**Kick-off: plunger dial indicator, 20 mm range, 0.01 mm reading**

Inspection benches and machine setters ask us for a long-range dial indicator that survives rough handling. They clamp it in a stand, set zero on a reference, lift the plunger by hand, slide the work under it and read the difference. We plan 8,000 a year.

**Reading**
- The standard 20 mm range, in 0.01 mm divisions, with whole millimetres shown too. Readings rise clockwise as the plunger goes in.
- Marks for hundredths at least 1.2 mm apart, for reading at arm's length.
- Zero can be set wherever the reference happens to lie, and two limits can be marked.
- Pushing the contact sideways must not shift the reading by a full division.

**Fits**
- Stem 8 h6 and contact thread M2.5, both to ISO 463. Stand clamps need 15 mm of free stem.
- At most 65 mm across the face, 28 mm deep and 140 mm long at rest.
- Plunger axis at most 9 mm from the back, to reach in beside walls.
- At most 200 g, because light stands sag.

**Loads**
- Measuring force between 0.5 and 2.5 N over the whole travel, pointing down.
- Zero must hold after the contact is struck at 1 m/s, and after the plunger is let go from the top of its travel.
- Users change contact points with their fingers, at up to 50 N mm, without holding the plunger.
- A fingertip resting on the window with 5 N must not stop the hands.

**Environment**
- Indoors and dry, with ordinary bench dust.

**Making it**
We are a precision instrument maker. In house we have presswork, grinding, milling, assembly, heat treatment, turning and gear hobbing down to module 0.3. Regular suppliers cover casting, plating, plastic and metal injection moulding, spring making, laser work, forging, cold heading, glass, printed circuits, painting and standard parts.

## Design

## What the numbers demand

A hundred divisions of 0.01 mm make one hand turn a millimetre. Marks 1.2 mm apart need a radius of 100 × 1.2 / 2π = 19.1 mm, even at their inner ends. I put the scale's outer radius at 24.5 mm.

At 1 m/s the plunger covers 1,000 mm in a second, so a rigidly geared hand would have to reach 1,000 turns a second at once. The blow has to pass the wheels by.

## Choices that fix the layout

| Question | Option | At the brief's limits | Result |
|---|---|---|---|
| Travel to rotation | Lever and sector | A 30 mm lever over ±10 mm gives 30 × atan(1/3) = 9.65 mm, an error of 0.35 mm | Out |
| | Rack straight onto the hand's shaft | Pitch diameter 1/π = 0.32 mm, about one module | Out |
| | Rack, pinion and one wheel pair | Ordinary teeth | Chosen |
| Shock | Friction clutch | Slips, and zero is lost | Out |
| | Spring holding solid faces together | Returns to the same faces | Chosen |
| Place of the wheels | Behind the spindle | Back 1.2 + movement 5.8 + spindle radius 2.5 = 9.5 mm to the axis, over 9 | Out |
| | In front | Axis at 7.5 mm | Chosen |
| Zero | Hand slips on its shaft | A blow could slip it too | Out |
| | Scale turns | Hand stays fixed | Chosen |

## Twenty turns from twenty millimetres

The rack drives a 10-tooth pinion. On the same arbor, a 66-tooth wheel drives the hand's 7-tooth pinion. All are module 0.3, our finest hob. With a rack pitch of 66/7/10 = 0.94286 mm, the hand turns exactly once a millimetre. The rack pinion lies left of the spindle, which makes the hand turn clockwise.

Seven teeth would be undercut without a profile shift of at least (17 − 7)/17 = 0.59. The pinion gets +0.6 and the wheel −0.6, so the centres stay at 10.95 mm.

The rack mesh has 0.04 mm of backlash, which is four divisions. A second 66-tooth wheel, loaded by a hairspring, keeps every mesh from the rack to the main hand on one flank. Its arbor also drives the millimetre hand through 24 and 51 teeth.

## Letting a blow run past the wheels

A spiral spring holds the drive wheel against a driver on the rack pinion's arbor. Its preload is 0.63 N mm, against at most 0.19 N mm from the hairspring, so in measuring they turn as one.

The 20.5 mm stroke turns that arbor 783°. One lug in the wheel's arc allows only 240°. Two loose dogs between driver and wheel add 300° each, and 840° is 22 mm of spindle. Damping grease slows the wheel before it seats again.

## Guiding, stopping and returning the spindle

The 4.99 mm spindle runs in an 8 mm land at the foot of the stem and a 6 mm land at the top of the upper guide. Their outer ends are 87.7 mm apart. Elsewhere the bores are relieved to 5.2 mm, so the press fits in the case cannot pinch the spindle.

A pin across the spindle does three jobs. Its shank runs in a slotted guide and keeps the rack facing its pinion, a groove holds the return spring, and its head is the upper stop. A second pin carries a rubber ring that lands on the stem at rest.

The spring's rate is 0.048 N/mm with 0.17 N of initial tension. Stretched 7.85 mm at rest and 28.35 mm at full stroke, it pulls 0.55 to 1.53 N. The weight of the moving parts and the hairspring add 0.2 to 0.3 N.

## Turning scale, fixed millimetre dial

The bezel carries the outer dial, a dial ring and the crystal. A six-sided wire spring between case and bezel keeps it on and gives the friction that holds its setting. A peg on the dial ring keys the scale to the bezel. Two split rings with tabs, each in its own groove, mark the limits. The inner dial stays on the movement plate.

## Materials and processes at 8,000 a year

| Pieces | Material | Process, and what it asks |
|---|---|---|
| Case | Brass C360 | Turned from tube, milled, satin chrome; both guide seats reamed in one pass |
| Stem; upper guide | Stainless 303; brass C360 | Turned; the stem ground and its land honed |
| Spindle, two pinions, take-up arbor | Stainless 420 | Turned, toothed where needed, hardened, ground |
| Guide and rest pins; contact point | Stainless 304 | Headed, threads rolled; the point turned |
| Main plate, bridge, slotted guide | Brass C260 | Blanked, bent; bearing seats reamed after bending |
| Drive and take-up wheels | Brass C260 | One blank for both, hobbed |
| Counter gear and wheel, pillars, centre pipe, top screw | Brass C360 | Turned from bar |
| Driver and dogs | Stainless 304 | Metal injection moulded, one mould for all three |
| Collets, spring studs | Brass C260 | Headed and slit; staked over the strip |
| Return spring; shock and bezel springs; hairspring | Spring steel; stainless 301; phosphor bronze | Coiled or bent |
| Dials, main hand, back | Aluminium 5052 | Dials laser cut and engraved; the others blanked |
| Counter hand; hand hub, marker rings | Brass C260; nickel silver | Blanked; the hub turned |
| Bezel; dial ring; crystal | Acetal; ABS; acrylic | Moulded; the bezel has draft, and its seat and grooves are turned afterwards |

Bought: six ruby jewels, a 3 mm ball, a 1.5 × 1 O-ring and standard screws.

## Building it up

1. Press stem and upper guide into the case and lap their lands in line. Fit slotted guide, spindle, pins and return spring.
2. Build the movement on its plate. Open the hairspring one turn, lower the movement in, swing it into mesh with the rack and tighten it.
3. Add counter wheel, inner dial and bezel spring, then the bezel with its scale.
4. Press on both hands, then the crystal. Wind in the marker rings.
5. Fit back, top screw and contact point, and calibrate.

## Check against the brief

| Target | Verdict |
|---|---|
| 20 mm range, 0.01 mm, clockwise | Met: 20.3 mm beyond zero; engraved figures at every ten hundredths and every 5 mm, as bare marks would have to be counted |
| Marks 1.2 mm apart | Met: 1.33 mm at the inner ends of the long marks |
| Zero anywhere, two limits | Met: the bezel turns without a stop, and each marker ring in its own groove; holding friction to be tested |
| Sideways push | To be tested: 0.025 mm of play at the rack × tan 20° = 0.009 mm, before the spindle's bending and its turn in the slot. If they bring it to 0.01 mm, the lands must fit closer |
| Stem and thread; 15 mm free | Met in size: 8 mm stem, M2.5 thread, 18 mm parallel below the bezel's rim; the stem's h6 has still to go into the model's tolerances |
| 65 × 28 × 140 mm | Met: 58 × 25.5 × 127 mm |
| Axis within 9 mm of the back | Met: 7.5 mm |
| 200 g | Met: 170 g |
| 0.5 to 2.5 N | To be tested: about 0.8 to 1.85 N before friction |
| Blow and release | To be tested; the overrun exceeds the stroke by 1.5 mm |
| 50 N mm at the contact | Met: 50/8.9 = 5.6 N at the slot gives 53 MPa in the pin's groove and 43 MPa in the slot's web. Even soft, 304 yields at about 205 MPa, which leaves room for the groove's notch, and C260 at about 75 MPa |
| 5 N on the window | Met: 0.21 mm of sag, 1.20 mm free with the hub at its drawn height, the hand fully forward and the bezel pressed home. An error of 0.01 mm in the fit on the hub's 1:50 taper can seat it 0.01 × 50 = 0.5 mm higher, which still leaves 1.20 − 0.5 = 0.70 mm free. A dial ring and bezel 1 mm lower would leave 0.20 mm, and miss by about 0.01 mm even at the drawn height |
| Bench dust | To be tested; close fits only, no seals |
| 8,000 a year | Not shown yet: the processes suit the number, but machine and assembly hours must be worked out |

Weak spots, of which I accept the first two; the others stay open:
- The millimetre hand turns 17.97° a millimetre, not 18°, and ends 0.64° short at 20 mm.
- The rack needs its own pitch. Cut at the hob's plain 0.3π, the gauge reads 0.008 mm high at 20 mm.
- Wheel and pinion overlap little: an estimated contact ratio of 1.14. Centres 0.044 mm wide bring it down to 1, and the arbor seats alone may put them 0.05 mm out, so some gauges may show a ripple. The wheels' rims may add 0.035 mm, so the position zones of both seats and rims must be tightened.
- The hairspring's outer coils may just touch near 16.6 mm of travel. Their number and spacing must be reworked to keep them apart.
- The return spring's hooks see an estimated 1,220 MPa; their life needs testing.

design.py (build123d, millimetres) builds the pieces and their assembly, and ends with product, the parts list, where each made piece names the folder of its shop programs. Its other words: bodies: what moves as one, the first standing still; joins: how the copies of a body hold; joints: a tree, each at 0 in the pose drawn; stops: copies that meet at the end of a range; couples: gears, screws, belts and cables; followers: pushed along until they touch; springs: their two ends; order: each copy with the way it comes from, and how far; show: about six seconds of the product at work; stands: false if it is held, hung or bolted down; mounted: what a wall, door or bench holds; yearly: how many are made in a year; spec: the ratings, loads, sizes and flows of such a product; tolerances: datums, sizes and fits that matter, by piece. Part 1 of 2:

FILE: design.py
"""Shockproof plunger dial indicator, 20 mm x 0.01 mm, with a concentric counter hand."""
from math import acos, atan2, cos, degrees, hypot, pi, radians, sin, sqrt, tan

from build123d import *


# Dial frame: x right, y up, z from the back face toward the reader. *_Z are levels in it, *_Y heights over the dial's centre.
# Turned outlines are lists of (diameter, place along the axis).
LAPPED, RUN, END_PLAY = 0.01, 0.03, 0.05  # play of spindle and arbors, and of other fits; end play is set by how deep the jewels are pressed
FINE_PRESS, COUNTER_PRESS, PRESS, STEM_PRESS, PLASTIC_PRESS = 0.01, 0.015, 0.02, 0.03, 0.1  # interference on jewels, in the counter gear, on 1 to 4 mm, on 7 mm, in the bezel
UNGROUND = 0.01  # more interference on a seat that is only turned
STROKE, PRE_TRAVEL = 20.5, 0.195

# Case, back and their M1.6 screws
CASE_D = 52
CASE_BORE, CASE_TOP, BACK_T, AXIS_Z = 43, 17.25, 1.2, 7.5
SEAT_D, SPOT_D, SPOT_Y = 7, 8.5, 25.6  # seats of stem and upper guide
SCREW_D, SCREW_PITCH, SCREW_HOLE, SCREW_SINK, SCREW_R = 1.6, 0.35, 1.8, 3.1, 23.2
SCREW_TAP, SCREW_DRILL = 4, 5  # depths
BACK_ANGLES, DIAL_ANGLES, PLATE_ANGLES, GUIDE_ANGLES = (45, 165, 285), (45, 165, 285), (0, 120, 240), (-12, 12)
POCKET_D, POCKET_W, POCKET_CORNER = 50.4, 18, 2.5  # takes the slotted guide's foot
NICHE, NICHE_D, NICHE_Z = (8.7, 20), 5, 10.4  # takes the top of its leg

# Spindle and what lies on its axis
STEM_D, BORE = 8, 5  # stem 8 h6 to ISO 463
SPINDLE_D = BORE - LAPPED
BORE_RELIEF, STEM_LAND, UPPER_GUIDE_LAND = 5.2, 8, 6  # the bores bear only at their outer ends, clear of the press fits
STEM_Y, UPPER_GUIDE_Y, SPINDLE_LOW_Y, SPINDLE_TOP_Y = -48, 39.7, -72.5, 42
CASE_EDGE, UPPER_GUIDE_EDGE, SPINDLE_EDGE = 0.3, 0.5, 0.15
TIP_THREAD, TIP_PITCH = 2.5, 0.45  # M2.5 contact thread to ISO 463
TIP_MOUTH, TIP_TAP, TIP_DRILL = (3, 1), 7, 8.5  # the counterbore clears the thread run-out of bought points
SHANK, RELIEF_D, RELIEF_W = 5, 1.8, 1.2
POINT_D, POINT_L, POINT_KNURL, RIM_D, RIM_L, BALL_D = 4.5, 6, 4.3, 3.4, 5, 3
KNOB_D, KNOB_L, COLLAR_L, NECK_D, NECK_L = 5, 6.5, 1, 3.7, 1.5
KNURL_COUNT, KNURL_ROW, KNURL_DEPTH = 16, 0.55, 0.15
CENTRE_HEIGHT = POINT_L - SPINDLE_LOW_Y

# Stops, slotted guide and return spring
PIN_D, PIN_Y, PIN_THREAD, PIN_PITCH, PIN_HEAD, PIN_SOCKET = 2, -1.5, 2.5, 0.45, (3.5, 1.5), (1.5, 1)
HOOK_GROOVE = (1.6, 0.6)
REST_PIN_D, REST_PIN_HEAD, REST_PIN_SHANK, REST_PIN_SINK, REST_PIN_SLOT = 2.4, 0.9, 4, 0.3, (0.4, 0.5)
BUFFER_BORE, BUFFER_CORD, BUFFER_GROOVE = 1.5, 1, 1.1
LOWER_STOP_Y, UPPER_STOP_Y = -21, PIN_Y + STROKE + PIN_HEAD[0] / 2  # the inner ends of stem and upper guide
REST_PIN_Y = LOWER_STOP_Y + BUFFER_BORE / 2 + BUFFER_CORD
GUIDE_T, GUIDE_Z, LEG_X, LEG_Z, SLOT_WEB, FOOT_TOP = 1.2, 1.4, 8.3, 10, 1.4, 16.5
SLOT_W, SLOT_L, SLOT_Y = PIN_D + 0.1, STROKE + PIN_D + 1.2, PIN_Y + STROKE / 2 - 0.2
FOOT_X, POCKET_GAP = 19, 0.2
SPRING_X, SPRING_D, SPRING_WIRE = 5.4, 5, 0.32
LUG_Y, LUG_W, LUG_Z, LUG_EYE, LUG_EYE_Z = -18.75, 3.6, 8.2, (1.8, 1.2), 6.1
SPRING_COILS, SPRING_FREE, SPRING_TENSION = 21, 11.4, 0.17  # N wound into the closed coils; at the point, 0.78 N at rest and 1.9 N at full stroke
SPRING_Y = LUG_Y - GUIDE_T
SPRING_L = PIN_Y + HOOK_GROOVE[0] / 2 - SPRING_Y
LEG_Y = (SLOT_Y - SLOT_L / 2 - SLOT_WEB, SLOT_Y + SLOT_L / 2 + SLOT_WEB)

# Gear train: (teeth, profile shift, what is turned off the tips' diameter)
MODULE = 0.3
PRESSURE_ANGLE, BACKLASH = 20, 0.02  # the teeth of both gears of a pair are thinned by this; the hairspring keeps it from the hand
RACK_PINION, WHEEL, CENTRE_PINION = (10, 0.45, 0.15), (66, -0.6, 0), (7, 0.6, 0.2)
COUNTER_GEAR, COUNTER_WHEEL = (24, -0.3, 0.1), (51, -0.6, 0.06)
CENTRES = MODULE * (WHEEL[0] + CENTRE_PINION[0]) / 2
RACK_PITCH = WHEEL[0] / CENTRE_PINION[0] / RACK_PINION[0]  # gives the main hand exactly one turn a millimetre
RACK_X = MODULE - SPINDLE_D / 2
ARBOR_X = RACK_X - MODULE * (RACK_PINION[0] / 2 + RACK_PINION[1])
ARBOR_Y = -sqrt(CENTRES**2 - ARBOR_X**2)
TRAIN_ANGLE = degrees(atan2(-ARBOR_Y, -ARBOR_X))
ARBOR, TAKE_UP = (ARBOR_X, ARBOR_Y), (-ARBOR_X, -ARBOR_Y)
RACK_GAPS = [ARBOR_Y + k * RACK_PITCH for k in range(-24, 3)]

# Movement
PLATE_D, PLATE_T, PLATE_Z = 50, 1.5, 14.8
SEAT_POSITION, RIM_POSITION = 0.05, 0.07  # zones of the arbors' seats in plate and bridge, and of a large wheel's rim about its bore
NOTCH_W = 2.2  # the plate swings on its screws to set the rack's mesh
BRIDGE_T, BRIDGE_Z, COCK_Z = 1.2, 10.5, 2.5
BRIDGE_CORNERS = [(11, -9.5), (18, -9.5), (18, -2.5), (6.5, 14), (1, 14), (-18, 9), (-18, 2)]
CRANK_X, CRANK_Y, COCK_R = (-10.2, -3.2), -4.6, 2.4
JEWEL_D, JEWEL_BORE, JEWEL_T = 2.5, 1, 1
PIVOT_D, SHOULDER_D, WHEEL_BORE = JEWEL_BORE - LAPPED, 2.4, 1.8
PILLAR_D, PILLAR_SEAT, PILLAR_R, PILLAR_THREAD, PILLAR_PITCH = 4.5, 3, 15, 2, 0.4
WHEEL_T, WHEEL_Z, CROSSING_R, SPOKES, SPOKE_W = 0.5, 12.1, (5.3, 8.5), 4, 2.4
PIPE_SEAT, PIPE_D, PIPE_BORE, PIPE_TOP = 4, 1.9, 1.2, 18.7
COUNTER_T, COUNTER_Z, COUNTER_BORE, TUBE_D, BOSS_D, BOSS_H = 0.8, 16.5, 0.8, 3, 4.6, 0.15
PLATE_TOP, BRIDGE_TOP, COCK_TOP = PLATE_Z + PLATE_T, BRIDGE_Z + BRIDGE_T, COCK_Z + BRIDGE_T
REAR_Z, FRONT_Z = BRIDGE_TOP + END_PLAY, PLATE_Z - END_PLAY
RACK_PINION_Z, CENTRE_PINION_Z = (AXIS_Z - 2, AXIS_Z + 2), (WHEEL_Z - 0.2, WHEEL_Z + 1)

# Shock gear. The driver's lug picks up one loose dog, that one a second, whose lug runs in an arc of the drive wheel.
# All four are packed with damping grease (5 Pa s), which brakes the wheel before it seats again.
DOG_T, DOG_HUB, DOG_ANGLE, DOG_LUG_R, DOG_LUG_H, DOG_PLAY = 0.6, 5, 30, (2.75, 3.85), 0.45, 0.02
ARC_R, ARC_ANGLE = (2.5, 4.1), 270
DOG_STEP = DOG_T + DOG_PLAY
DRIVER_Z, COLLET_Z = WHEEL_Z - 3 * DOG_STEP, WHEEL_Z + WHEEL_T + DOG_PLAY
DOG_OVERRUN, WHEEL_OVERRUN = 360 - 2 * DOG_ANGLE - 0.1, ARC_ANGLE - DOG_ANGLE - 0.1  # two dogs and the wheel give 22 mm of spindle, more than its stroke

# Both spirals, each staked into the slits of a collet and a stud
STRIP_T, SPIRAL_Z, SPIRAL_R, SPIRAL_GROWTH, HALF_TURNS, TANG_L, TANG_BEND = 0.1, 13.75, 2.2, 0.18, 22, 0.9, 0.4
HAIRSPRING_W, HAIRSPRING_OPENED = 0.3, 360
SHOCK_SPRING_W, SHOCK_SPRING_WOUND = 0.8, 800  # degrees at rest: 0.63 N mm, and 1.3 at the end of the overrun
COLLET_D, COLLET_BORE, COLLET_H, SLIT_W, SLIT_DEPTH, SLIT_LIP = 3.6, 1.6, 1.75, 0.4, 1.05, 0.25
STUD_D, STUD_H, STUD_SEAT = 1.8, 1.8, 1

# Dials and hands
DIAL_T, INNER_DIAL_Z, OUTER_DIAL_Z, TICK_W, TICK_DEPTH = 0.5, 17.7, 18.5, 0.25, 0.3
OUTER_SCALE, INNER_SCALE = (24.5, 100, 2.3, 3.4), (14.1, 20, 2, 2.7)  # radius, ticks, short, long
FIGURE_W, FIGURE_PITCH, FIGURE_DROP = 1.2, 2, 2.5  # width of a digit, from digit to digit, and from the long ticks to a figure's middle
# The strokes of 0 to 9 join points of a grid: 0 and 1 at the foot, 2 and 3 halfway, 4 and 5 at the top
FIGURES = ("01540", "15", "102354", "0154 23", "423 51", "542310", "540132", "450", "01540 23", "015423")
WINDOW_D = 32
INNER_DIAL_D, INNER_DIAL_HOLE, FOOT_W, FOOT_END, FORK_R, JOGGLE_R = 35, 3.7, 4.4, 24.6, 22, 18.5
HAND_T, MAIN_HAND_Z, COUNTER_HAND_Z = 0.2, 20, 18.65
MAIN_HAND, MAIN_BOSS = [(0, 1.5), (8, 0.55), (24, 0.3)], 4.1  # (radius, width); the tip is 1.5 thicknesses wide
COUNTER_HAND, COUNTER_BOSS = [(0, 1.3), (14.1, 0.45)], 5.1
HAND_HOLE, COLLAR_BORE, COLLAR_H = 2, 2.6, 0.5  # the collar is drawn from the counter hand and points at the dial, clear of the main hand's hub
HUB_D, HUB_TOP, HUB_BORE, HUB_SINK, STAKE_D, STAKE_T = 4.1, 20.7, 0.8, 1.2, 3.2, 0.4
HAND_TAPER, HAND_DRIVE = 1 / 50, 0.05  # the hub is pushed this far past touching, with about 30 N
HUB_ROOM = 0.7  # the taper runs on behind the hub, which finds its own depth on it

# Bezel and what it carries
BEZEL_D, BEZEL_ROOT, BEZEL_FACE, BEZEL_BORE, BAND_Z, DEPTH = 58, 57.2, 56.4, 54.5, 17.8, 25.5
RIBS, RIB_W, DRAFT = 40, 2.4, 1
SKIRT_D, SKIRT_BORE, SKIRT_Z, FLANGE_BORE, CRYSTAL_SEAT, GROOVE, BORING_STOCK = 54.8, 52.3, 12.3, 50.6, 54.2, 0.3, 0.4
CRYSTAL_T, CRYSTAL_Z, CRYSTAL_EDGE, DIAL_RING_MOUTH = 1.4, 22, 0.3, 52  # the crystal clears a hub that its taper seats 0.5 too high
GATE_ROOM = 0.55  # between the bezel and a flat on the rims of dial ring and crystal, for the vestige of the gate
GATE_FLAT = Plane.YZ.offset(CRYSTAL_SEAT / 2 - GATE_ROOM)
KEY_R, KEY_T, KEY_W, KEY_H, KEY_LEAD, KEY_ANGLE = 25.8, 1, 2, 1.1, 0.25, -90  # a peg of the dial ring keys it and the outer dial to the bezel
KEY_PLAY, KEY_ROOM = 0.1, 0.2  # across the peg, and beyond its outer face
KEY_PLACE = Rot(0, 0, KEY_ANGLE) * Pos(KEY_R, 0)
MARKER_T, MARKER_BORE, MARKER_SPLIT, MARKER_ANGLES = 0.4, 52.1, 1.3, (-38, 36)
TAB_TIP, TAB_W = 21.6, (1.7, 2.8)
MARKER_Z, SPRUNG, GROOVE_PLAY = (23.55, 24.4), 0.2, 0.05  # each marker ring has a groove of its own
WIRE_D, WIRE_Z, WIRE_FLOOR, WIRE_GROOVE, WIRE_SIDES, WIRE_BEND, WIRE_GAP = 0.6, 13.6, 50.4, 0.7, 6, 20, 2  # bezel spring, 0.2 into the bezel


def polar(r, angle):
    return r * cos(radians(angle)), r * sin(radians(angle))


def steps(start, *lengths):
    """The outline of a stepped shaft from (diameter, where it ends)."""
    outline = []
    for d, end in lengths:
        outline += [(d, start), (d, end)]
        start = end
    return outline


def tip_d(gear):
    teeth, shift, topped = gear
    return MODULE * (teeth + 2 + 2 * shift) - topped


def section(outline, bore=0):
    """The half section inside a turned outline, down to a through bore; bore None: the outline is closed."""
    inside = [] if bore is None else [(bore, outline[-1][1]), (bore, outline[0][1])]
    with BuildSketch(Plane.XZ) as half:
        Polygon(*[(d / 2, z) for d, z in outline + inside], align=None)
    return half.sketch


def toothed(gear, z):
    """An involute gear's outline at level z, with a tooth on +x."""
    teeth, shift, _ = gear
    alpha, tip = radians(PRESSURE_ANGLE), tip_d(gear) / 2
    base, root = MODULE * teeth / 2 * cos(alpha), MODULE * (teeth / 2 + shift - 1.25)
    start = max(base, root)

    def flank(r, side, k):
        roll = acos(min(base / r, 1))
        half = (pi / 2 + 2 * shift * tan(alpha) - BACKLASH / MODULE) / teeth + tan(alpha) - alpha - tan(roll) + roll
        return polar(r, 360 * k / teeth + side * degrees(half))

    edges = []
    for k in range(teeth):
        for side in (-1, 1):
            edges.append(Edge.make_three_point_arc(*[flank(r, side, k) for r in (start, (start + tip) / 2, tip)]))
            if root < base:
                edges.append(Edge.make_line(flank(root, side, k), flank(base, side, k)))
        edges.append(Edge.make_three_point_arc(flank(tip, -1, k), flank(tip, 0, k), flank(tip, 1, k)))
        edges.append(Edge.make_three_point_arc(flank(root, 1, k), flank(root, 0, k + 0.5), flank(root, -1, k + 1)))
    return Pos(0, 0, z) * Face(Wire(edges))


def cut_teeth(gear, low, high):
    """Cuts a gear's gaps in the blank that is being built."""
    gaps = Face(Wire.make_circle(tip_d(gear) / 2 + 0.1, Plane.XY.offset(low)), [toothed(gear, low).outer_wire()])
    extrude(gaps, high - low, dir=(0, 0, 1), mode=Mode.SUBTRACT)


def cut_knurl(d, low, high):
    """Presses rows of diamonds into the piece that is being built."""
    with BuildPart() as pit:
        with BuildSketch(Plane.YZ.offset(d / 2)):
            wide, tall = 0.4 * pi * d / KNURL_COUNT, 0.8 * KNURL_ROW
            Polygon((wide, 0), (0, tall), (-wide, 0), (0, -tall), align=None)
        extrude(amount=-KNURL_DEPTH, taper=45)
    rows = int((high - low) / KNURL_ROW) - 1
    with Locations(*[Location((0, 0, low + (row + 1) * KNURL_ROW), (0, 0, 360 / KNURL_COUNT * (k + row / 2))) for row in range(rows) for k in range(KNURL_COUNT)]):
        add(pit.part, mode=Mode.SUBTRACT)


def tapped(d, pitch, tap, drill):
    """A blind tapped hole that runs from the origin toward -z."""
    core = d - pitch
    with BuildPart() as hole:
        revolve(section(steps(0, (d, -tap), (core, -drill)) + [(0, -drill - 0.3 * core), (0, 0)], None), Axis.Z)
    return hole.part


def sector(radii, angle):
    """A part of a ring, centred on +x."""
    with BuildSketch() as plan:
        with BuildLine():
            arcs = [CenterArc((0, 0), r, -angle / 2, angle) for r in radii]
            for end in (0, 1):
                Line(arcs[0] @ end, arcs[1] @ end)
        make_face()
    return plan.sketch


def bent(plane, corners, t):
    """The side view of a strip, t thick, along its middle line; bends have an inside radius of t."""
    with BuildSketch(plane) as side:
        with BuildLine():
            FilletPolyline(*corners, radius=1.5 * t)
        trace(line_width=t)
    return side.sketch


SCREW_HOLES = {name: [polar(SCREW_R, a) for a in angles] for name, angles in
               (("back", BACK_ANGLES), ("plate", PLATE_ANGLES), ("dial", DIAL_ANGLES), ("guide", GUIDE_ANGLES))}
PILLARS = [polar(PILLAR_R, TRAIN_ANGLE + side) for side in (-90, 90)]


# ---- Case and spindle

def pocket(gap=0):
    with BuildSketch() as plan:
        Circle(POCKET_D / 2 - gap)
        with Locations((CASE_BORE / 2 - 5, 0)):
            Rectangle(CASE_D, POCKET_W - 2 * gap, align=(Align.MIN, Align.CENTER), mode=Mode.INTERSECT)
        fillet(plan.vertices().filter_by_position(Axis.X, CASE_BORE / 2, POCKET_D / 2 - 1), POCKET_CORNER - gap)
    return plan.sketch


def make_case():
    with BuildPart() as case:
        outside = steps(BACK_T, (CASE_D, WIRE_Z - WIRE_GROOVE / 2), (WIRE_FLOOR, WIRE_Z + WIRE_GROOVE / 2), (CASE_D, CASE_TOP))
        revolve(section(outside + steps(CASE_TOP, (PLATE_D, PLATE_Z), (CASE_BORE, BACK_T)), None), Axis.Z)
        chamfer(case.edges().group_by(Axis.Z)[-1].sort_by(SortBy.RADIUS)[-1], CASE_EDGE)
        extrude(pocket(), GUIDE_Z + GUIDE_T, mode=Mode.SUBTRACT)
        with Locations(NICHE):
            Cylinder(NICHE_D / 2, NICHE_Z, align=(Align.CENTER, Align.CENTER, Align.MIN), mode=Mode.SUBTRACT)
        with Locations(*[Plane((0, side * SPOT_Y, AXIS_Z), z_dir=(0, side, 0)) for side in (-1, 1)]):
            Cylinder(SPOT_D / 2, 1, align=(Align.CENTER, Align.CENTER, Align.MIN), mode=Mode.SUBTRACT)
            Hole(SEAT_D / 2, CASE_D - CASE_BORE)
        for name, z, flip in (("back", BACK_T, 180), ("guide", GUIDE_Z + GUIDE_T, 180), ("plate", PLATE_Z, 0), ("dial", PLATE_Z, 0)):
            with Locations(*[Location((*at, z), (flip, 0, 0)) for at in SCREW_HOLES[name]]):
                add(tapped(SCREW_D, SCREW_PITCH, SCREW_TAP, SCREW_DRILL), mode=Mode.SUBTRACT)
    return case.part


def make_back():
    with BuildPart() as back:
        with BuildSketch():
            Circle(CASE_D / 2)
        extrude(amount=BACK_T)
        with Locations(*[Location(at, (180, 0, 0)) for at in SCREW_HOLES["back"]]):
            CounterSinkHole(SCREW_HOLE / 2, SCREW_SINK / 2, counter_sink_angle=90)
    return back.part


def spigot(stop_y, press):
    """From the end that stops the spindle, through the press fit, to the shoulder."""
    wall = SPOT_Y - CASE_BORE / 2
    return steps(abs(stop_y) - SPOT_Y, (SEAT_D - 0.3, -wall)) + steps(0.4 - wall, (SEAT_D + press, 0)) + [(STEM_D, 0)]


def guide_bore(outline, land):
    start, end = outline[0][1], outline[-1][1]
    return [(BORE_RELIEF, start), (BORE_RELIEF, end - land - 0.06), (BORE, end - land), (BORE, end)]


STEM_L, UPPER_GUIDE_L = -STEM_Y - SPOT_Y, UPPER_GUIDE_Y - SPOT_Y
STEM = spigot(LOWER_STOP_Y, STEM_PRESS) + [(STEM_D, STEM_L - 1), (STEM_D - 0.7, STEM_L)]
UPPER_GUIDE = spigot(UPPER_STOP_Y, STEM_PRESS + UNGROUND) + [(STEM_D, UPPER_GUIDE_L)]


def make_stem():
    with BuildPart() as stem:
        revolve(section(STEM + guide_bore(STEM, STEM_LAND)[::-1], None), Axis.Z)
    return stem.part


def make_upper_guide():
    with BuildPart() as guide:
        revolve(section(UPPER_GUIDE + guide_bore(UPPER_GUIDE, UPPER_GUIDE_LAND)[::-1], None), Axis.Z)
        fillet(guide.edges().group_by(Axis.Z)[-1].sort_by(SortBy.RADIUS)[-1], UPPER_GUIDE_EDGE)
    return guide.part


def make_spindle():
    """Stands along z, with the dial's centre at z = 0."""
    with BuildPart() as spindle:
        revolve(section(steps(SPINDLE_LOW_Y, (SPINDLE_D, SPINDLE_TOP_Y))), Axis.Z)
        chamfer(spindle.edges().filter_by(GeomType.CIRCLE), SPINDLE_EDGE)
        with Locations(Pos(0, 0, SPINDLE_TOP_Y), Location((0, 0, SPINDLE_LOW_Y), (180, 0, 0))):
            add(tapped(TIP_THREAD, TIP_PITCH, TIP_TAP, TIP_DRILL), mode=Mode.SUBTRACT)
            CounterBoreHole((TIP_THREAD - TIP_PITCH) / 2, TIP_MOUTH[0] / 2, TIP_MOUTH[1], TIP_TAP)
        with Locations(Plane((-SPINDLE_D / 2, 0, PIN_Y), z_dir=(-1, 0, 0))):
            CounterSinkHole(PIN_THREAD / 2, PIN_HEAD[0] / 2, counter_sink_angle=90)
        with Locations(Plane((0, SPINDLE_D / 2, REST_PIN_Y), z_dir=(0, 1, 0))):
            CounterSinkHole(SCREW_D / 2, REST_PIN_D / 2 + REST_PIN_SINK, counter_sink_angle=90)
        with BuildSketch(Plane.XZ):  # rack
            gap = [(x, (RACK_PITCH + 2 * BACKLASH) / 4 - x * tan(radians(PRESSURE_ANGLE))) for x in (-1.1 * MODULE, 1.25 * MODULE)]
            with Locations(*[(RACK_X, y) for y in RACK_GAPS]):
                Polygon(*[(x, -half) for x, half in gap], *gap[::-1], align=None)
        extrude(amount=SPINDLE_D, both=True, mode=Mode.SUBTRACT)
    return spindle.part


def seated(head_d, z, thread, pitch, end):
    """A rolled thread from `end`, its plain neck, and the cone under a head that begins at z."""
    neck = thread - 0.65 * pitch
    foot = z - (head_d - neck) / 2
    return steps(end, (thread, foot - pitch), (neck, foot)) + [(head_d, z)]


# Both pins have their origin on the spindle's surface, and screw in toward -z
PIN_TIP, PIN_THREAD_END, HOOK_Z = -SPINDLE_D / 2 - LEG_X - GUIDE_T - 0.3, 0.2 - SPINDLE_D, -SPINDLE_D / 2 - SPRING_X

GUIDE_PIN = (steps(PIN_TIP, (PIN_D, HOOK_Z - HOOK_GROOVE[1] / 2), (HOOK_GROOVE[0], HOOK_Z + HOOK_GROOVE[1] / 2), (PIN_D, PIN_THREAD_END))
             + seated(PIN_HEAD[0], 0, PIN_THREAD, PIN_PITCH, PIN_THREAD_END) + [PIN_HEAD])
REST_PIN = (seated(REST_PIN_D, -REST_PIN_SINK, SCREW_D, SCREW_PITCH, -REST_PIN_SHANK) + [(REST_PIN_D, 0)]
            + steps(0, (BUFFER_BORE, BUFFER_GROOVE), (REST_PIN_D, BUFFER_GROOVE + REST_PIN_HEAD)))

def make_guide_pin():
    """Screwed through the spindle from the free side; its shank carries the spring's hook and runs in the slot, its head is the upper stop."""
    with BuildPart() as pin:
        revolve(section(GUIDE_PIN), Axis.Z)
        with BuildSketch(Plane.XY.offset(PIN_HEAD[1])):
            RegularPolygon(PIN_SOCKET[0] / 2, 6, major_radius=False)
        extrude(amount=-PIN_SOCKET[1], mode=Mode.SUBTRACT)
    return pin.part


def make_rest_pin():
    """Screwed in through the open back; the buffer in its groove lands on the stem."""
    with BuildPart() as pin:
        revolve(section(REST_PIN), Axis.Z)
        with Locations((0, 0, REST_PIN[-1][1])):
            Box(REST_PIN_D, REST_PIN_SLOT[0], 2 * REST_PIN_SLOT[1], mode=Mode.SUBTRACT)
    return pin.part


THREADED_SHANK = [(TIP_THREAD - 0.7, -SHANK)] + steps(0.35 - SHANK, (TIP_THREAD, -RELIEF_W), (RELIEF_D, 0))
TOP_SCREW = steps(0, (KNOB_D, COLLAR_L), (NECK_D, COLLAR_L + NECK_L), (KNOB_D, KNOB_L - 0.4)) + [(KNOB_D - 0.8, KNOB_L)]
BALL_Z = POINT_L - BALL_D / 2
BALL_SEAT = BALL_Z - BALL_D / 2 / sin(radians(59))


def make_top_screw():
    with BuildPart() as screw:
        revolve(section(THREADED_SHANK + TOP_SCREW), Axis.Z)
        cut_knurl(KNOB_D, COLLAR_L + NECK_L, KNOB_L)
    return screw.part


def contact_point_outline(staked):
    return [(POINT_D - 0.4, 0), (POINT_D, 0.2), (POINT_D, POINT_KNURL), (RIM_D if staked else RIM_D + 0.1, RIM_L)]


def make_contact_point(staked=True):
    """Its rim is closed over the ball."""
    with BuildPart() as point:
        revolve(section(THREADED_SHANK + contact_point_outline(staked)), Axis.Z)
        cut_knurl(POINT_D, 0, POINT_KNURL)
        seat = [(BALL_D, BALL_SEAT + BALL_D / 2 / tan(radians(59))), (BALL_D, BALL_Z)]
        mouth = [(2 * sqrt(BALL_D**2 / 4 - (z - BALL_Z) ** 2) + 0.02 if staked else BALL_D, z) for z in ((BALL_Z + RIM_L) / 2, RIM_L)]
        revolve(section([(0, BALL_SEAT), *seat, *mouth, (0, RIM_L)], None), Axis.Z, mode=Mode.SUBTRACT)
    return point.part


def guide_foot():
    """The flat part of the slotted guide, up to where its leg and its lug begin to bend."""
    leg, lug = LEG_X + 2 * GUIDE_T, LUG_Y + GUIDE_T
    left, right = SPRING_X - LUG_W / 2, SPRING_X + LUG_W / 2
    low, high, relief, ear = LEG_Y[0], FOOT_TOP, 1.5 * GUIDE_T, POCKET_W / 2 - POCKET_GAP
    with BuildSketch() as foot:
        Polygon((left, lug), (right, lug), (right, lug + relief), (leg + 2, lug + relief), (FOOT_X, -ear), (FOOT_X, ear), (leg + 0.6, high), (leg, high),
                (leg, low), (leg + relief, low), (leg + relief, low - relief), (left, (low + lug) / 2), align=None)
        add(pocket(POCKET_GAP))
        fillet([v for v in foot.vertices() if lug < v.Y < high and abs(v.Y - low) + abs(v.X - leg) > 0.1 and v.X < FOOT_X + 0.1], GUIDE_T / 2)
    return foot.sketch


FLAG_Z = AXIS_Z - SLOT_W / 2 - SLOT_WEB


def make_slotted_guide():
    t = GUIDE_T
    with BuildPart() as guide:
        extrude(guide_foot(), t)
        leg = bent(Plane.XZ.offset(-LEG_Y[0]), [(LEG_X + 2.5 * t, t / 2), (LEG_X + t / 2, t / 2), (LEG_X + t / 2, LEG_Z - GUIDE_Z)], t)
        extrude(leg, FOOT_TOP - LEG_Y[0], dir=(0, 1, 0))
        with Locations((LEG_X, FOOT_TOP, FLAG_Z - GUIDE_Z)):
            Box(t, LEG_Y[1] - FOOT_TOP, LEG_Z - FLAG_Z, align=Align.MIN)
        with Locations(*[Location(at, (180, 0, 0)) for at in SCREW_HOLES["guide"]]):
            CounterSinkHole(SCREW_HOLE / 2, SCREW_SINK / 2, counter_sink_angle=90)
        lug = bent(Plane.YZ.offset(SPRING_X), [(LUG_Y + 1.5 * t, t / 2), (LUG_Y - t / 2, t / 2), (LUG_Y - t / 2, LUG_Z - GUIDE_Z)], t)
        extrude(lug, LUG_W / 2, both=True)
        with BuildSketch(Plane.YZ.offset(LEG_X)):
            with Locations((SLOT_Y, AXIS_Z - GUIDE_Z)):
                SlotOverall(SLOT_L, SLOT_W)
        extrude(amount=t, mode=Mode.SUBTRACT)
        with BuildSketch(Plane.XZ.offset(-LUG_Y)):
            with Locations((SPRING_X, LUG_EYE_Z - GUIDE_Z)):
                SlotOverall(*LUG_EYE, rotation=90)
        extrude(amount=t, mode=Mode.SUBTRACT)
    return guide.part


def make_return_spring():
    """The room that its coils and hooks take."""
    with BuildPart() as spring:
        revolve(section(steps(0, (SPRING_D, SPRING_L)), SPRING_D - 2 * SPRING_WIRE), Axis.Z)
    return spring.part


# ---- Movement

COILS = [SPIRAL_R + k * SPIRAL_GROWTH for k in range(HALF_TURNS)]
TANG_START = SPIRAL_R - TANG_BEND - TANG_L
TAIL = (SPIRAL_R + HALF_TURNS * SPIRAL_GROWTH + TANG_BEND + STUD_D / 2, -2 * TANG_BEND)


def make_spiral(width):
    """A tang along x, half turns that grow outward, clockwise, and a tail along x whose middle is TAIL."""
    with BuildPart() as spring:
        with BuildSketch():
            with BuildLine():
                last = Line((TANG_START, 0), (TANG_START + TANG_L, 0))
                for angle, radius in [(-90, TANG_BEND), *[(-180, r) for r in COILS], (90, TANG_BEND)]:
                    last = JernArc(last @ 1, last % 1, radius, angle)
                Line(last @ 1, last @ 1 + (STUD_D, 0))
            trace(line_width=STRIP_T)
        extrude(amount=width / 2, both=True)
    return spring.part


def make_hairspring():
    return make_spiral(HAIRSPRING_W)


def make_shock_spring():
    return make_spiral(SHOCK_SPRING_W)


SPRING_STUD = steps(-WHEEL_T, (STUD_SEAT + PRESS, 0), (STUD_D, STUD_H))


def slit(outline, bore, staked):
    """A round piece with a slit across its top. A chisel driven in on either side closes the slit on the strip, and its lips over it."""
    top = outline[-1][1]
    with BuildPart() as clamp:
        revolve(section(outline, bore), Axis.Z)
        with BuildSketch(Plane.YZ):
            with Locations((0, top - SLIT_DEPTH)):
                Rectangle(*((STRIP_T, SLIT_DEPTH - SLIT_LIP) if staked else (SLIT_W, SLIT_DEPTH)), align=(Align.CENTER, Align.MIN))
            if staked:
                with Locations((-SLIT_W, top), (SLIT_W, top)):
                    Triangle(a=SLIT_W - STRIP_T, b=SLIT_DEPTH, c=SLIT_DEPTH, align=(Align.CENTER, Align.MIN), rotation=180)
        extrude(amount=COLLET_D, both=True, mode=Mode.SUBTRACT)
    return clamp.part


def make_collet(staked=True):
    return slit(steps(0, (COLLET_D, COLLET_H)), COLLET_BORE, staked)


def make_spring_stud(staked=True):
    return slit(SPRING_STUD, 0, staked)


STUD = (TAKE_UP[0] + TAIL[0], TAKE_UP[1] - TAIL[1])
SHARED_SEATS = [(at, JEWEL_D - FINE_PRESS) for at in (ARBOR, TAKE_UP)] + [(at, PILLAR_SEAT) for at in PILLARS]
PLATE_SEATS, BRIDGE_SEATS = SHARED_SEATS + [((0, 0), PIPE_SEAT)], SHARED_SEATS + [((0, 0), JEWEL_D - FINE_PRESS)]


def plate_plan():
    with BuildSketch() as plan:
        Circle(PLATE_D / 2 - 0.05)
        with Locations(*[Rot(0, 0, a) * Pos(SCREW_R + 2, 0) for a in PLATE_ANGLES + DIAL_ANGLES]):
            SlotCenterToCenter(4, NOTCH_W, mode=Mode.SUBTRACT)
    return plan.sketch


def make_main_plate():
    with BuildPart() as plate:
        extrude(plate_plan(), PLATE_T)
        for at, d in PLATE_SEATS + [(STUD, STUD_SEAT)]:
            with Locations(at):
                Hole(d / 2)
    return plate.part


def bridge_body():
    """The flat part of the bridge, up to where its arm begins to bend."""
    (left, right), root, edge = CRANK_X, CRANK_Y + BRIDGE_T, CRANK_Y + 1.6 * BRIDGE_T
    with BuildSketch() as body:
        Polygon(*BRIDGE_CORNERS, (left - 2, edge), (left, edge), (left, root), (right, root), (right, edge), (right + 4, edge), align=None)
        fillet([v for v in body.vertices() if (round(v.X, 3), round(v.Y, 3)) in BRIDGE_CORNERS], 2 * BRIDGE_T)
        fillet(body.vertices().filter_by_position(Axis.Y, edge - 0.01, edge + 0.01).filter_by_position(Axis.X, left - 3, right + 5), BRIDGE_T / 2)
    return body.sketch


def cock_plan():
    """The bridge's arm as seen from the dial."""
    left, right = CRANK_X
    with BuildSketch() as arm:
        Polygon((left, 0), (left, ARBOR_Y), (ARBOR_X - COCK_R / 2, ARBOR_Y - 0.8 * COCK_R), (right, ARBOR_Y), (right, 0), align=None)
        with Locations(ARBOR):
            Circle(COCK_R)
    return arm.sketch


def make_bridge():
    t, drop = BRIDGE_T, COCK_Z - BRIDGE_Z
    with BuildPart() as bridge:
        crank = [(CRANK_Y + 1.5 * t, t / 2), (CRANK_Y - t / 2, t / 2), (CRANK_Y - t / 2, drop + t / 2), (ARBOR_Y - 2 * COCK_R, drop + t / 2)]
        extrude(bent(Plane.YZ, crank, t), 2 * CRANK_X[0], both=True)
        extrude(cock_plan(), 2 * drop, both=True, mode=Mode.INTERSECT)
        extrude(bridge_body(), t)
        for at, d in BRIDGE_SEATS:
            with Locations(at):
                Hole(d / 2)
    return bridge.part


PILLAR = steps(BRIDGE_Z + 0.2, (PILLAR_SEAT - RUN, BRIDGE_TOP), (PILLAR_D, PLATE_Z), (PILLAR_SEAT + PRESS + UNGROUND, PLATE_TOP - 0.2)) + [(PILLAR_SEAT - 0.15, PLATE_TOP)]
COLLET_SEAT = (COLLET_BORE + PRESS, FRONT_Z)
RACK_ARBOR = steps(COCK_TOP - JEWEL_T, (PIVOT_D, COCK_TOP + END_PLAY), (SHOULDER_D, RACK_PINION_Z[0]), (tip_d(RACK_PINION), RACK_PINION_Z[1]), (SHOULDER_D, DRIVER_Z),
                   (WHEEL_BORE + PRESS, DRIVER_Z + DOG_T), (WHEEL_BORE - LAPPED, COLLET_Z), COLLET_SEAT, (PIVOT_D, PLATE_Z + JEWEL_T))
TAKE_UP_ARBOR = steps(BRIDGE_TOP - JEWEL_T, (PIVOT_D, REAR_Z), (SHOULDER_D, WHEEL_Z), (WHEEL_BORE + PRESS, COLLET_Z), COLLET_SEAT,
                      (PIVOT_D, COUNTER_Z), (COUNTER_BORE + COUNTER_PRESS, COUNTER_Z + COUNTER_T))
HUB_Z = MAIN_HAND_Z - STAKE_T


def hand_taper(*levels, drive=0):
    return [(HUB_BORE + (HUB_TOP + drive - z) * HAND_TAPER, z) for z in levels]


HAND_SEAT = hand_taper(HUB_Z - HUB_ROOM, HUB_TOP - 0.1, drive=HAND_DRIVE)
CENTRE_ARBOR = steps(BRIDGE_TOP - JEWEL_T, (PIVOT_D, REAR_Z), (1.6, CENTRE_PINION_Z[0]), (tip_d(CENTRE_PINION), CENTRE_PINION_Z[1]), (1.6, FRONT_Z),
                     (PIVOT_D, HAND_SEAT[0][1])) + HAND_SEAT
COUNTER_TUBE = steps(COUNTER_Z - BOSS_H, (BOSS_D, COUNTER_Z), (tip_d(COUNTER_WHEEL), COUNTER_Z + COUNTER_T), (BOSS_D, COUNTER_Z + COUNTER_T + BOSS_H),
                     (TUBE_D, COUNTER_HAND_Z - COLLAR_H), (COLLAR_BORE + PRESS + UNGROUND, COUNTER_HAND_Z + HAND_T))
PIPE = steps(PLATE_Z, (PIPE_SEAT + PRESS + UNGROUND, PLATE_TOP), (PIPE_D - RUN, PIPE_TOP))
PIPE_RECESS = JEWEL_T + 0.1


def make_pillar():
    with BuildPart() as pillar:
        revolve(section(PILLAR, PILLAR_THREAD), Axis.Z)
    return pillar.part


def make_centre_pipe():
    """Holds the centre jewel, and carries the counter wheel clear of the centre arbor."""
    with BuildPart() as pipe:
        revolve(section(PIPE + steps(PIPE_TOP, (PIPE_BORE, PLATE_Z + PIPE_RECESS), (JEWEL_D - FINE_PRESS, PLATE_Z)), None), Axis.Z)
    return pipe.part


def make_rack_pinion():
    with BuildPart() as pinion:
        revolve(section(RACK_ARBOR), Axis.Z)
        cut_teeth(RACK_PINION, *RACK_PINION_Z)
    return pinion.part


def make_centre_pinion():
    with BuildPart() as pinion:
        revolve(section(CENTRE_ARBOR), Axis.Z)
        cut_teeth(CENTRE_PINION, *CENTRE_PINION_Z)
    return pinion.part


def make_take_up_arbor():
    with BuildPart() as arbor:
        revolve(section(TAKE_UP_ARBOR), Axis.Z)
    return arbor.part


WHEEL_STUD = (hypot(*TAIL), 0)


def wheel_openings():
    """The crossings between the spokes, and the arc for the second dog's lug."""
    with BuildSketch() as openings:
        Circle(CROSSING_R[1])
        Circle(CROSSING_R[0], mode=Mode.SUBTRACT)
        with PolarLocations(sum(CROSSING_R) / 2, SPOKES):
            Rectangle(CROSSING_R[0], SPOKE_W, mode=Mode.SUBTRACT)
        add(sector(ARC_R, ARC_ANGLE))
        fillet([v for v in openings.vertices() if abs(v.Y) > 0.1], WHEEL_T / 2)
    return openings.sketch


def make_wheel():
    """Serves as drive wheel and as take-up wheel."""
    with BuildPart() as wheel:
        extrude(toothed(WHEEL, 0), WHEEL_T, dir=(0, 0, 1))
        extrude(wheel_openings(), WHEEL_T, both=True, mode=Mode.SUBTRACT)
        Hole(WHEEL_BORE / 2)
        with Locations(WHEEL_STUD):
            Hole(STUD_SEAT / 2)
    return wheel.part


def make_dog(bore=WHEEL_BORE):
    """Pressed on the arbor it is the driver; loose, it is a dog. Its lug reaches into the next one's level."""
    with BuildPart() as dog:
        with BuildSketch():
            Circle(DOG_HUB / 2)
            add(sector((bore, DOG_LUG_R[1]), DOG_ANGLE))
        extrude(amount=DOG_T)
        extrude(sector(DOG_LUG_R, DOG_ANGLE), DOG_T + DOG_LUG_H, dir=(0, 0, 1))
        Hole(bore / 2)
    return dog.part


def make_counter_gear():
    with BuildPart() as gear:
        extrude(toothed(COUNTER_GEAR, 0), COUNTER_T, dir=(0, 0, 1))
        Hole(COUNTER_BORE / 2)
    return gear.part


def make_counter_wheel():
    with BuildPart() as wheel:
        revolve(section(COUNTER_TUBE, PIPE_D), Axis.Z)
        cut_teeth(COUNTER_WHEEL, COUNTER_Z, COUNTER_Z + COUNTER_T)
    return wheel.part


# ---- Dials and hands

def ticks(scale):
    """(angle, inner radius, outer radius) of each tick; every fifth is long."""
    radius, count, short, long = scale
    return [(90 - 360 * k / count, radius - (short if k % 5 else long), radius) for k in range(count)]


def figure(number):
    """The strokes of an upright number about the origin."""
    strokes, digits = [], str(number)
    for place, digit in enumerate(digits):
        left = (place + 0.5 - len(digits) / 2) * FIGURE_PITCH - FIGURE_W / 2
        for path in FIGURES[int(digit)].split():
            points = [(left + int(p) % 2 * FIGURE_W, (int(p) // 2 - 1) * FIGURE_W) for p in path]
            for (x, y), (u, v) in zip(points, points[1:]):
                stroke = Face.make_rect(hypot(u - x, v - y) + TICK_W, TICK_W)
                strokes.append(Pos((x + u) / 2, (y + v) / 2) * Rot(0, 0, degrees(atan2(v - y, u - x))) * stroke)
    return strokes


def engraving(scale, circle=False):
    with BuildSketch(Plane.XY.offset(DIAL_T)) as lines:
        if circle:
            Circle(scale[0] + TICK_W / 2)
            Circle(scale[0] - TICK_W / 2, mode=Mode.SUBTRACT)
        add([Rot(0, 0, a) * Pos((inner + outer) / 2, 0) * Face.make_rect(outer - inner, TICK_W) for a, inner, outer in ticks(scale)])
        radius, count, _, long = scale
        for k in range(0, count, max(5, count // 10)):
            middle = Pos(*polar(radius - long - FIGURE_DROP, 90 - 360 * k / count))
            add([middle * stroke for stroke in figure(k)])
    return lines.sketch


def outer_dial_plan():
    with BuildSketch() as plan:
        Circle(CRYSTAL_SEAT / 2 - 0.1)
        Circle(WINDOW_D / 2, mode=Mode.SUBTRACT)
        with Locations(KEY_PLACE * Pos(KEY_T / 2, 0)):  # notch for the dial ring's peg
            Rectangle(2 * (KEY_T + KEY_ROOM), KEY_W + 2 * KEY_PLAY, mode=Mode.SUBTRACT)
    return plan.sketch


def make_outer_dial():
    with BuildPart() as dial:
        extrude(outer_dial_plan(), DIAL_T)
        extrude(engraving(OUTER_SCALE), -TICK_DEPTH, mode=Mode.SUBTRACT)
    return dial.part


def inner_dial_plan(longer=0):
    with BuildSketch() as plan:
        Circle(INNER_DIAL_D / 2)
        Circle(INNER_DIAL_HOLE / 2, mode=Mode.SUBTRACT)
        with Locations(*[Rot(0, 0, a) * Pos(FOOT_END + longer - 5, 0) for a in DIAL_ANGLES]):  # forked feet
            RectangleRounded(10, FOOT_W, 0.5)
        with Locations(*[Rot(0, 0, a) * Pos(FORK_R + longer + 3, 0) for a in DIAL_ANGLES]):
            SlotOverall(6, SCREW_HOLE, mode=Mode.SUBTRACT)
    return plan.sketch


JOGGLE = INNER_DIAL_Z - PLATE_TOP

def make_inner_dial():
    t = DIAL_T
    with BuildPart() as dial:
        leg = bent(Plane.XZ, [(INNER_SCALE[0], t / 2), (JOGGLE_R, t / 2), (JOGGLE_R + JOGGLE, t / 2 - JOGGLE), (FOOT_END + 1, t / 2 - JOGGLE)], t)
        for a in DIAL_ANGLES:
            extrude(Rot(0, 0, a) * leg, FOOT_W / 2, both=True)
        Cylinder(INNER_DIAL_D / 2, t, align=(Align.CENTER, Align.CENTER, Align.MIN))
        extrude(inner_dial_plan(), 2 * JOGGLE, both=True, mode=Mode.INTERSECT)
        extrude(engraving(INNER_SCALE, circle=True), -TICK_DEPTH, mode=Mode.SUBTRACT)
    return dial.part


def hand_plan(widths, boss):
    """Points along +y."""
    with BuildSketch() as plan:
        Polygon(*[(w / 2, r) for r, w in widths], *[(-w / 2, r) for r, w in widths[::-1]], align=None)
        Circle(boss / 2)
    return plan.sketch


def make_main_hand():
    with BuildPart() as hand:
        extrude(hand_plan(MAIN_HAND, MAIN_BOSS), HAND_T)
        Hole(HAND_HOLE / 2)
    return hand.part


def make_counter_hand():
    with BuildPart() as hand:
        extrude(hand_plan(COUNTER_HAND, COUNTER_BOSS), HAND_T)
        revolve(section(steps(HAND_T, (COLLAR_BORE + HAND_T, HAND_T + COLLAR_H))), Axis.Z)
        Hole(COLLAR_BORE / 2)
    return hand.part

def hub_outline(staked):
    shank, head = HAND_HOLE - PRESS, [(HUB_D, MAIN_HAND_Z + HAND_T), (HUB_D, HUB_TOP - 0.15), (HUB_D - 0.3, HUB_TOP)]
    if staked:
        return steps(MAIN_HAND_Z - STAKE_T, (STAKE_D, MAIN_HAND_Z), (shank, MAIN_HAND_Z + HAND_T)) + head
    return steps(MAIN_HAND_Z - STAKE_T * (STAKE_D**2 - HUB_BORE**2) / (shank**2 - HUB_BORE**2), (shank, MAIN_HAND_Z + HAND_T)) + head


def make_hand_hub(staked=True):
    outline = hub_outline(staked)
    mouth = hand_taper(HUB_TOP - (HUB_SINK - HUB_BORE) / 2, outline[0][1])
    with BuildPart() as hub:
        revolve(section(outline + [(HUB_SINK, HUB_TOP)] + mouth, None), Axis.Z)
    return hub.part


# ---- Bezel

MARKER_GROOVES = [(z - GROOVE_PLAY, z + MARKER_T + GROOVE_PLAY) for z in MARKER_Z]
BEZEL_SEAT = steps(DEPTH, (BEZEL_BORE, MARKER_Z[0]), (CRYSTAL_SEAT, OUTER_DIAL_Z))
# The rear flank of the spring's groove slopes, so that a firm pull takes the bezel off
SPRING_GROOVE = steps(WIRE_Z + 0.4, (SKIRT_BORE + 2 * GROOVE, WIRE_Z - 0.15)) + [(SKIRT_BORE, WIRE_Z - 0.15 - GROOVE)]


def make_bezel(turned=True):
    """Moulded with plain bores; the crystal's seat and the three grooves are turned."""
    lean = 2 * tan(radians(DRAFT))
    outside = [(SKIRT_D - lean * (BAND_Z - SKIRT_Z), SKIRT_Z), (SKIRT_D, BAND_Z), (BEZEL_ROOT, BAND_Z), (BEZEL_ROOT - lean * (DEPTH - 0.4 - BAND_Z), DEPTH - 0.4), (BEZEL_FACE, DEPTH)]
    front = BEZEL_SEAT if turned else [(CRYSTAL_SEAT - BORING_STOCK + lean * (z - OUTER_DIAL_Z), z) for z in (DEPTH, OUTER_DIAL_Z)]
    rear = steps(OUTER_DIAL_Z, (FLANGE_BORE, CASE_TOP + END_PLAY), (SKIRT_BORE, SKIRT_Z + 0.6)) + [(SKIRT_BORE + 1, SKIRT_Z)]
    with BuildPart() as bezel:
        with BuildSketch(Plane.XY.offset(BAND_Z)):
            with PolarLocations(BEZEL_D / 2 - 0.5, RIBS):
                Trapezoid(RIB_W + 1.4, 1.2, 60, rotation=-90)
        extrude(amount=DEPTH - BAND_Z, taper=DRAFT)
        revolve(section([(BEZEL_D, BAND_Z), (BEZEL_D - lean * (DEPTH - 1 - BAND_Z), DEPTH - 1), (BEZEL_FACE, DEPTH - 0.3)]), Axis.Z, mode=Mode.INTERSECT)
        revolve(section(outside + front + rear, None), Axis.Z)
        for d, radius in ((SKIRT_D, 0.5), (SKIRT_BORE, CASE_EDGE)):
            fillet(bezel.edges().filter_by(GeomType.CIRCLE).filter_by(lambda e: abs(e.radius - d / 2) < 0.001).group_by(Axis.Z)[-1], radius)
        with BuildSketch(Plane.XY.offset(BAND_Z)):  # pocket in the flange for the dial ring's peg
            with Locations(KEY_PLACE):
                Rectangle(KEY_T + 2 * KEY_ROOM, KEY_W + KEY_PLAY)
        extrude(amount=OUTER_DIAL_Z - BAND_Z, mode=Mode.SUBTRACT)
        if turned:
            for groove in [steps(low, (BEZEL_BORE + 2 * GROOVE, high)) for low, high in MARKER_GROOVES] + [SPRING_GROOVE]:
                revolve(section(groove), Axis.Z, mode=Mode.SUBTRACT)
    return bezel.part


def make_dial_ring():
    """Carries the outer dial, and is pressed down with it onto the bezel's flange; its peg turns both with the bezel."""
    height, d = CRYSTAL_Z - OUTER_DIAL_Z - DIAL_T, CRYSTAL_SEAT + PLASTIC_PRESS
    with BuildPart() as ring:
        revolve(section([(2 * OUTER_SCALE[0], 0), (d - 2 * CRYSTAL_EDGE, 0), *steps(CRYSTAL_EDGE, (d, height)), (DIAL_RING_MOUTH, height)], None), Axis.Z)
        split(bisect_by=GATE_FLAT, keep=Keep.BOTTOM)
        with Locations((KEY_R, 0)):
            Box(KEY_T, KEY_W, KEY_H, align=(Align.CENTER, Align.CENTER, Align.MAX))
        chamfer(ring.edges().group_by(Axis.Z)[0].filter_by(Axis.X), KEY_LEAD)
    return ring.part


def make_crystal():
    """Pressed into its seat, onto the dial ring."""
    with BuildPart() as crystal:
        with BuildSketch():
            Circle((CRYSTAL_SEAT + PLASTIC_PRESS) / 2)
        extrude(amount=CRYSTAL_T)
        chamfer(crystal.edges().group_by(Axis.Z)[0], CRYSTAL_EDGE)
        split(bisect_by=GATE_FLAT, keep=Keep.BOTTOM)
    return crystal.part


def make_marker_ring():
    """Free, with its tab at +y; it is larger than its groove by SPRUNG a side, and there its split closes to MARKER_SPLIT."""
    with BuildPart() as ring:
        with BuildSketch() as plan:
            Circle(BEZEL_BORE / 2 + GROOVE + SPRUNG)
            Circle(MARKER_BORE / 2, mode=Mode.SUBTRACT)
            tab = [(TAB_W[0] / 2, TAB_TIP), (TAB_W[1] / 2, MARKER_BORE / 2)]
            Polygon(*tab, *[(-x, y) for x, y in tab[::-1]], align=None)
            fillet(plan.vertices().filter_by_position(Axis.Y, TAB_TIP - 0.1, TAB_TIP + 0.1), 0.3)
            with Locations((0, -MARKER_BORE / 2)):
                Rectangle(MARKER_SPLIT + 2 * pi * SPRUNG, 5, mode=Mode.SUBTRACT)  # drawn as wide as it is blanked
        extrude(amount=MARKER_T)
    return ring.part


WIRE_R = (WIRE_FLOOR + WIRE_D) / 2
WIRE_CORNERS = [polar(WIRE_R / cos(pi / WIRE_SIDES), 360 * (k + 0.5) / WIRE_SIDES) for k in range(WIRE_SIDES)]
WIRE_PATH = [Vector(at) for at in ((WIRE_R, WIRE_GAP / 2), *WIRE_CORNERS, (WIRE_R, -WIRE_GAP / 2))]


def make_bezel_spring():
    """An open, rounded hexagon: its sides lie on the floor of the case's groove, its corners press into the bezel's."""
    with BuildPart() as spring:
        with BuildLine() as path:
            FilletPolyline(*WIRE_PATH, radius=WIRE_BEND)
        with BuildSketch(Plane(WIRE_PATH[0], z_dir=WIRE_PATH[1] - WIRE_PATH[0])):
            Circle(WIRE_D / 2)
        sweep(path=path.wire())
    return spring.part


# ---- Bought parts

def make_pan_screw(d, length):
    """ISO 7045."""
    with BuildPart() as screw:
        revolve(section([(0.75 * d, -length), *steps(0.12 * d - length, (d, 0), (2 * d, 0.36 * d)), (1.2 * d, 0.8 * d)]), Axis.Z)
    return screw.part


def make_sunk_screw():
    """ISO 7046 M1.6 x 4."""
    with BuildPart() as screw:
        revolve(section([(1.2, -4), (SCREW_D, -3.8), (SCREW_D, -0.75), (3, -0.05)]), Axis.Z)
        for turn in (0, 90):
            Box(1.6, 0.35, 1.2, rotation=(0, 0, turn), mode=Mode.SUBTRACT)
    return screw.part


def make_buffer():
    """O-ring."""
    with BuildPart() as ring:
        Torus((BUFFER_BORE + BUFFER_CORD) / 2, BUFFER_CORD / 2)
    return ring.part


def make_jewel():
    with BuildPart() as jewel:
        revolve(section(steps(0, (JEWEL_D, JEWEL_T)), JEWEL_BORE), Axis.Z)
    return jewel.part


def make_ball():
    with BuildPart() as ball:
        Sphere(BALL_D / 2)
    return ball.part


UPRIGHT = Pos(0, 0, CENTRE_HEIGHT)
DIAL = UPRIGHT * Rot(90, 0, 0) * Pos(0, 0, -AXIS_Z)
FLIP = Rot(180, 0, 0)


def on(at=(0, 0), z=0, turn=0):
    """A place in the dial frame."""
    return DIAL * Pos(*at, z) * Rot(0, 0, turn)


def spot(at=(0, 0), z=0):
    return list(on(at, z).position)


REST = on((0, REST_PIN_Y), AXIS_Z - SPINDLE_D / 2) * FLIP
WHEEL_TURN = TRAIN_ANGLE + 180
DOG_TURN, SHOCK_TURN = WHEEL_TURN - (ARC_ANGLE - DOG_ANGLE) / 2, WHEEL_TURN - degrees(atan2(TAIL[1], TAIL[0]))
SHOCK, HAIR = on(ARBOR, SPIRAL_Z, SHOCK_TURN), on(TAKE_UP, SPIRAL_Z) * FLIP

if __name__ == "__main__":
    wheel, marker, jewel, pillar = make_wheel(), make_marker_ring(), make_jewel(), make_pillar()
    dog, collet, stud, sunk_screw = make_dog(), make_collet(), make_spring_stud(), make_sunk_screw()
    plate_screw, dial_screw, bridge_screw = make_pan_screw(SCREW_D, 4), make_pan_screw(SCREW_D, 5), make_pan_screw(PILLAR_THREAD, 4)
    assembly = Compound(children=[
        on() * make_case(),  # Case-1
        on() * make_back(),  # Back-1
        *[on(at) * FLIP * sunk_screw for at in SCREW_HOLES["back"]],  # Back screw
        UPRIGHT * Pos(0, 0, -SPOT_Y) * FLIP * make_stem(),  # Stem-1
        UPRIGHT * Pos(0, 0, SPOT_Y) * make_upper_guide(),  # Upper guide-1
        UPRIGHT * make_spindle(),  # Spindle-1
        UPRIGHT * Pos(0, 0, SPINDLE_TOP_Y) * make_top_screw(),  # Top screw-1
        UPRIGHT * Pos(0, 0, SPINDLE_LOW_Y) * FLIP * make_contact_point(),  # Contact point-1
        UPRIGHT * Pos(0, 0, SPINDLE_LOW_Y - BALL_Z) * make_ball(),  # Ball-1
        UPRIGHT * Pos(-SPINDLE_D / 2, 0, PIN_Y) * Rot(0, -90, 0) * make_guide_pin(),  # Guide pin-1
        REST * make_rest_pin(),  # Rest pin-1
        REST * Pos(0, 0, BUFFER_GROOVE / 2) * make_buffer(),  # Buffer-1
        on(z=GUIDE_Z) * make_slotted_guide(),  # Slotted guide-1
        *[on(at, GUIDE_Z) * FLIP * sunk_screw for at in SCREW_HOLES["guide"]],  # Guide screw
        UPRIGHT * Pos(SPRING_X, 0, SPRING_Y) * Rot(0, 0, 90) * make_return_spring(),  # Return spring-1
        on(z=PLATE_Z) * make_main_plate(),  # Main plate-1
        *[on(at, PLATE_TOP) * plate_screw for at in SCREW_HOLES["plate"]],  # Plate screw
        *[on(at) * pillar for at in PILLARS],  # Pillar
        on() * make_centre_pipe(),  # Centre pipe-1
        on(z=BRIDGE_Z) * make_bridge(),  # Bridge-1
        *[on(at, BRIDGE_Z) * FLIP * bridge_screw for at in PILLARS],  # Bridge screw
        *[on(at, PLATE_Z) * jewel for at in (ARBOR, (0, 0), TAKE_UP)],  # Jewel
        *[on(at, z - JEWEL_T) * jewel for at, z in ((ARBOR, COCK_TOP), ((0, 0), BRIDGE_TOP), (TAKE_UP, BRIDGE_TOP))],  # Jewel
        on(ARBOR) * make_rack_pinion(),  # Rack pinion-1
        on(ARBOR, DRIVER_Z, DOG_TURN + 2 * DOG_ANGLE) * dog,  # Driver-1
        *[on(ARBOR, WHEEL_Z - (k + 1) * DOG_STEP, DOG_TURN + k * DOG_ANGLE) * dog for k in (1, 0)],  # Dog
        on(ARBOR, WHEEL_Z, WHEEL_TURN) * wheel,  # Drive wheel-1
        on(ARBOR, COLLET_Z, SHOCK_TURN) * collet,  # Collet-1
        SHOCK * make_shock_spring(),  # Shock spring-1
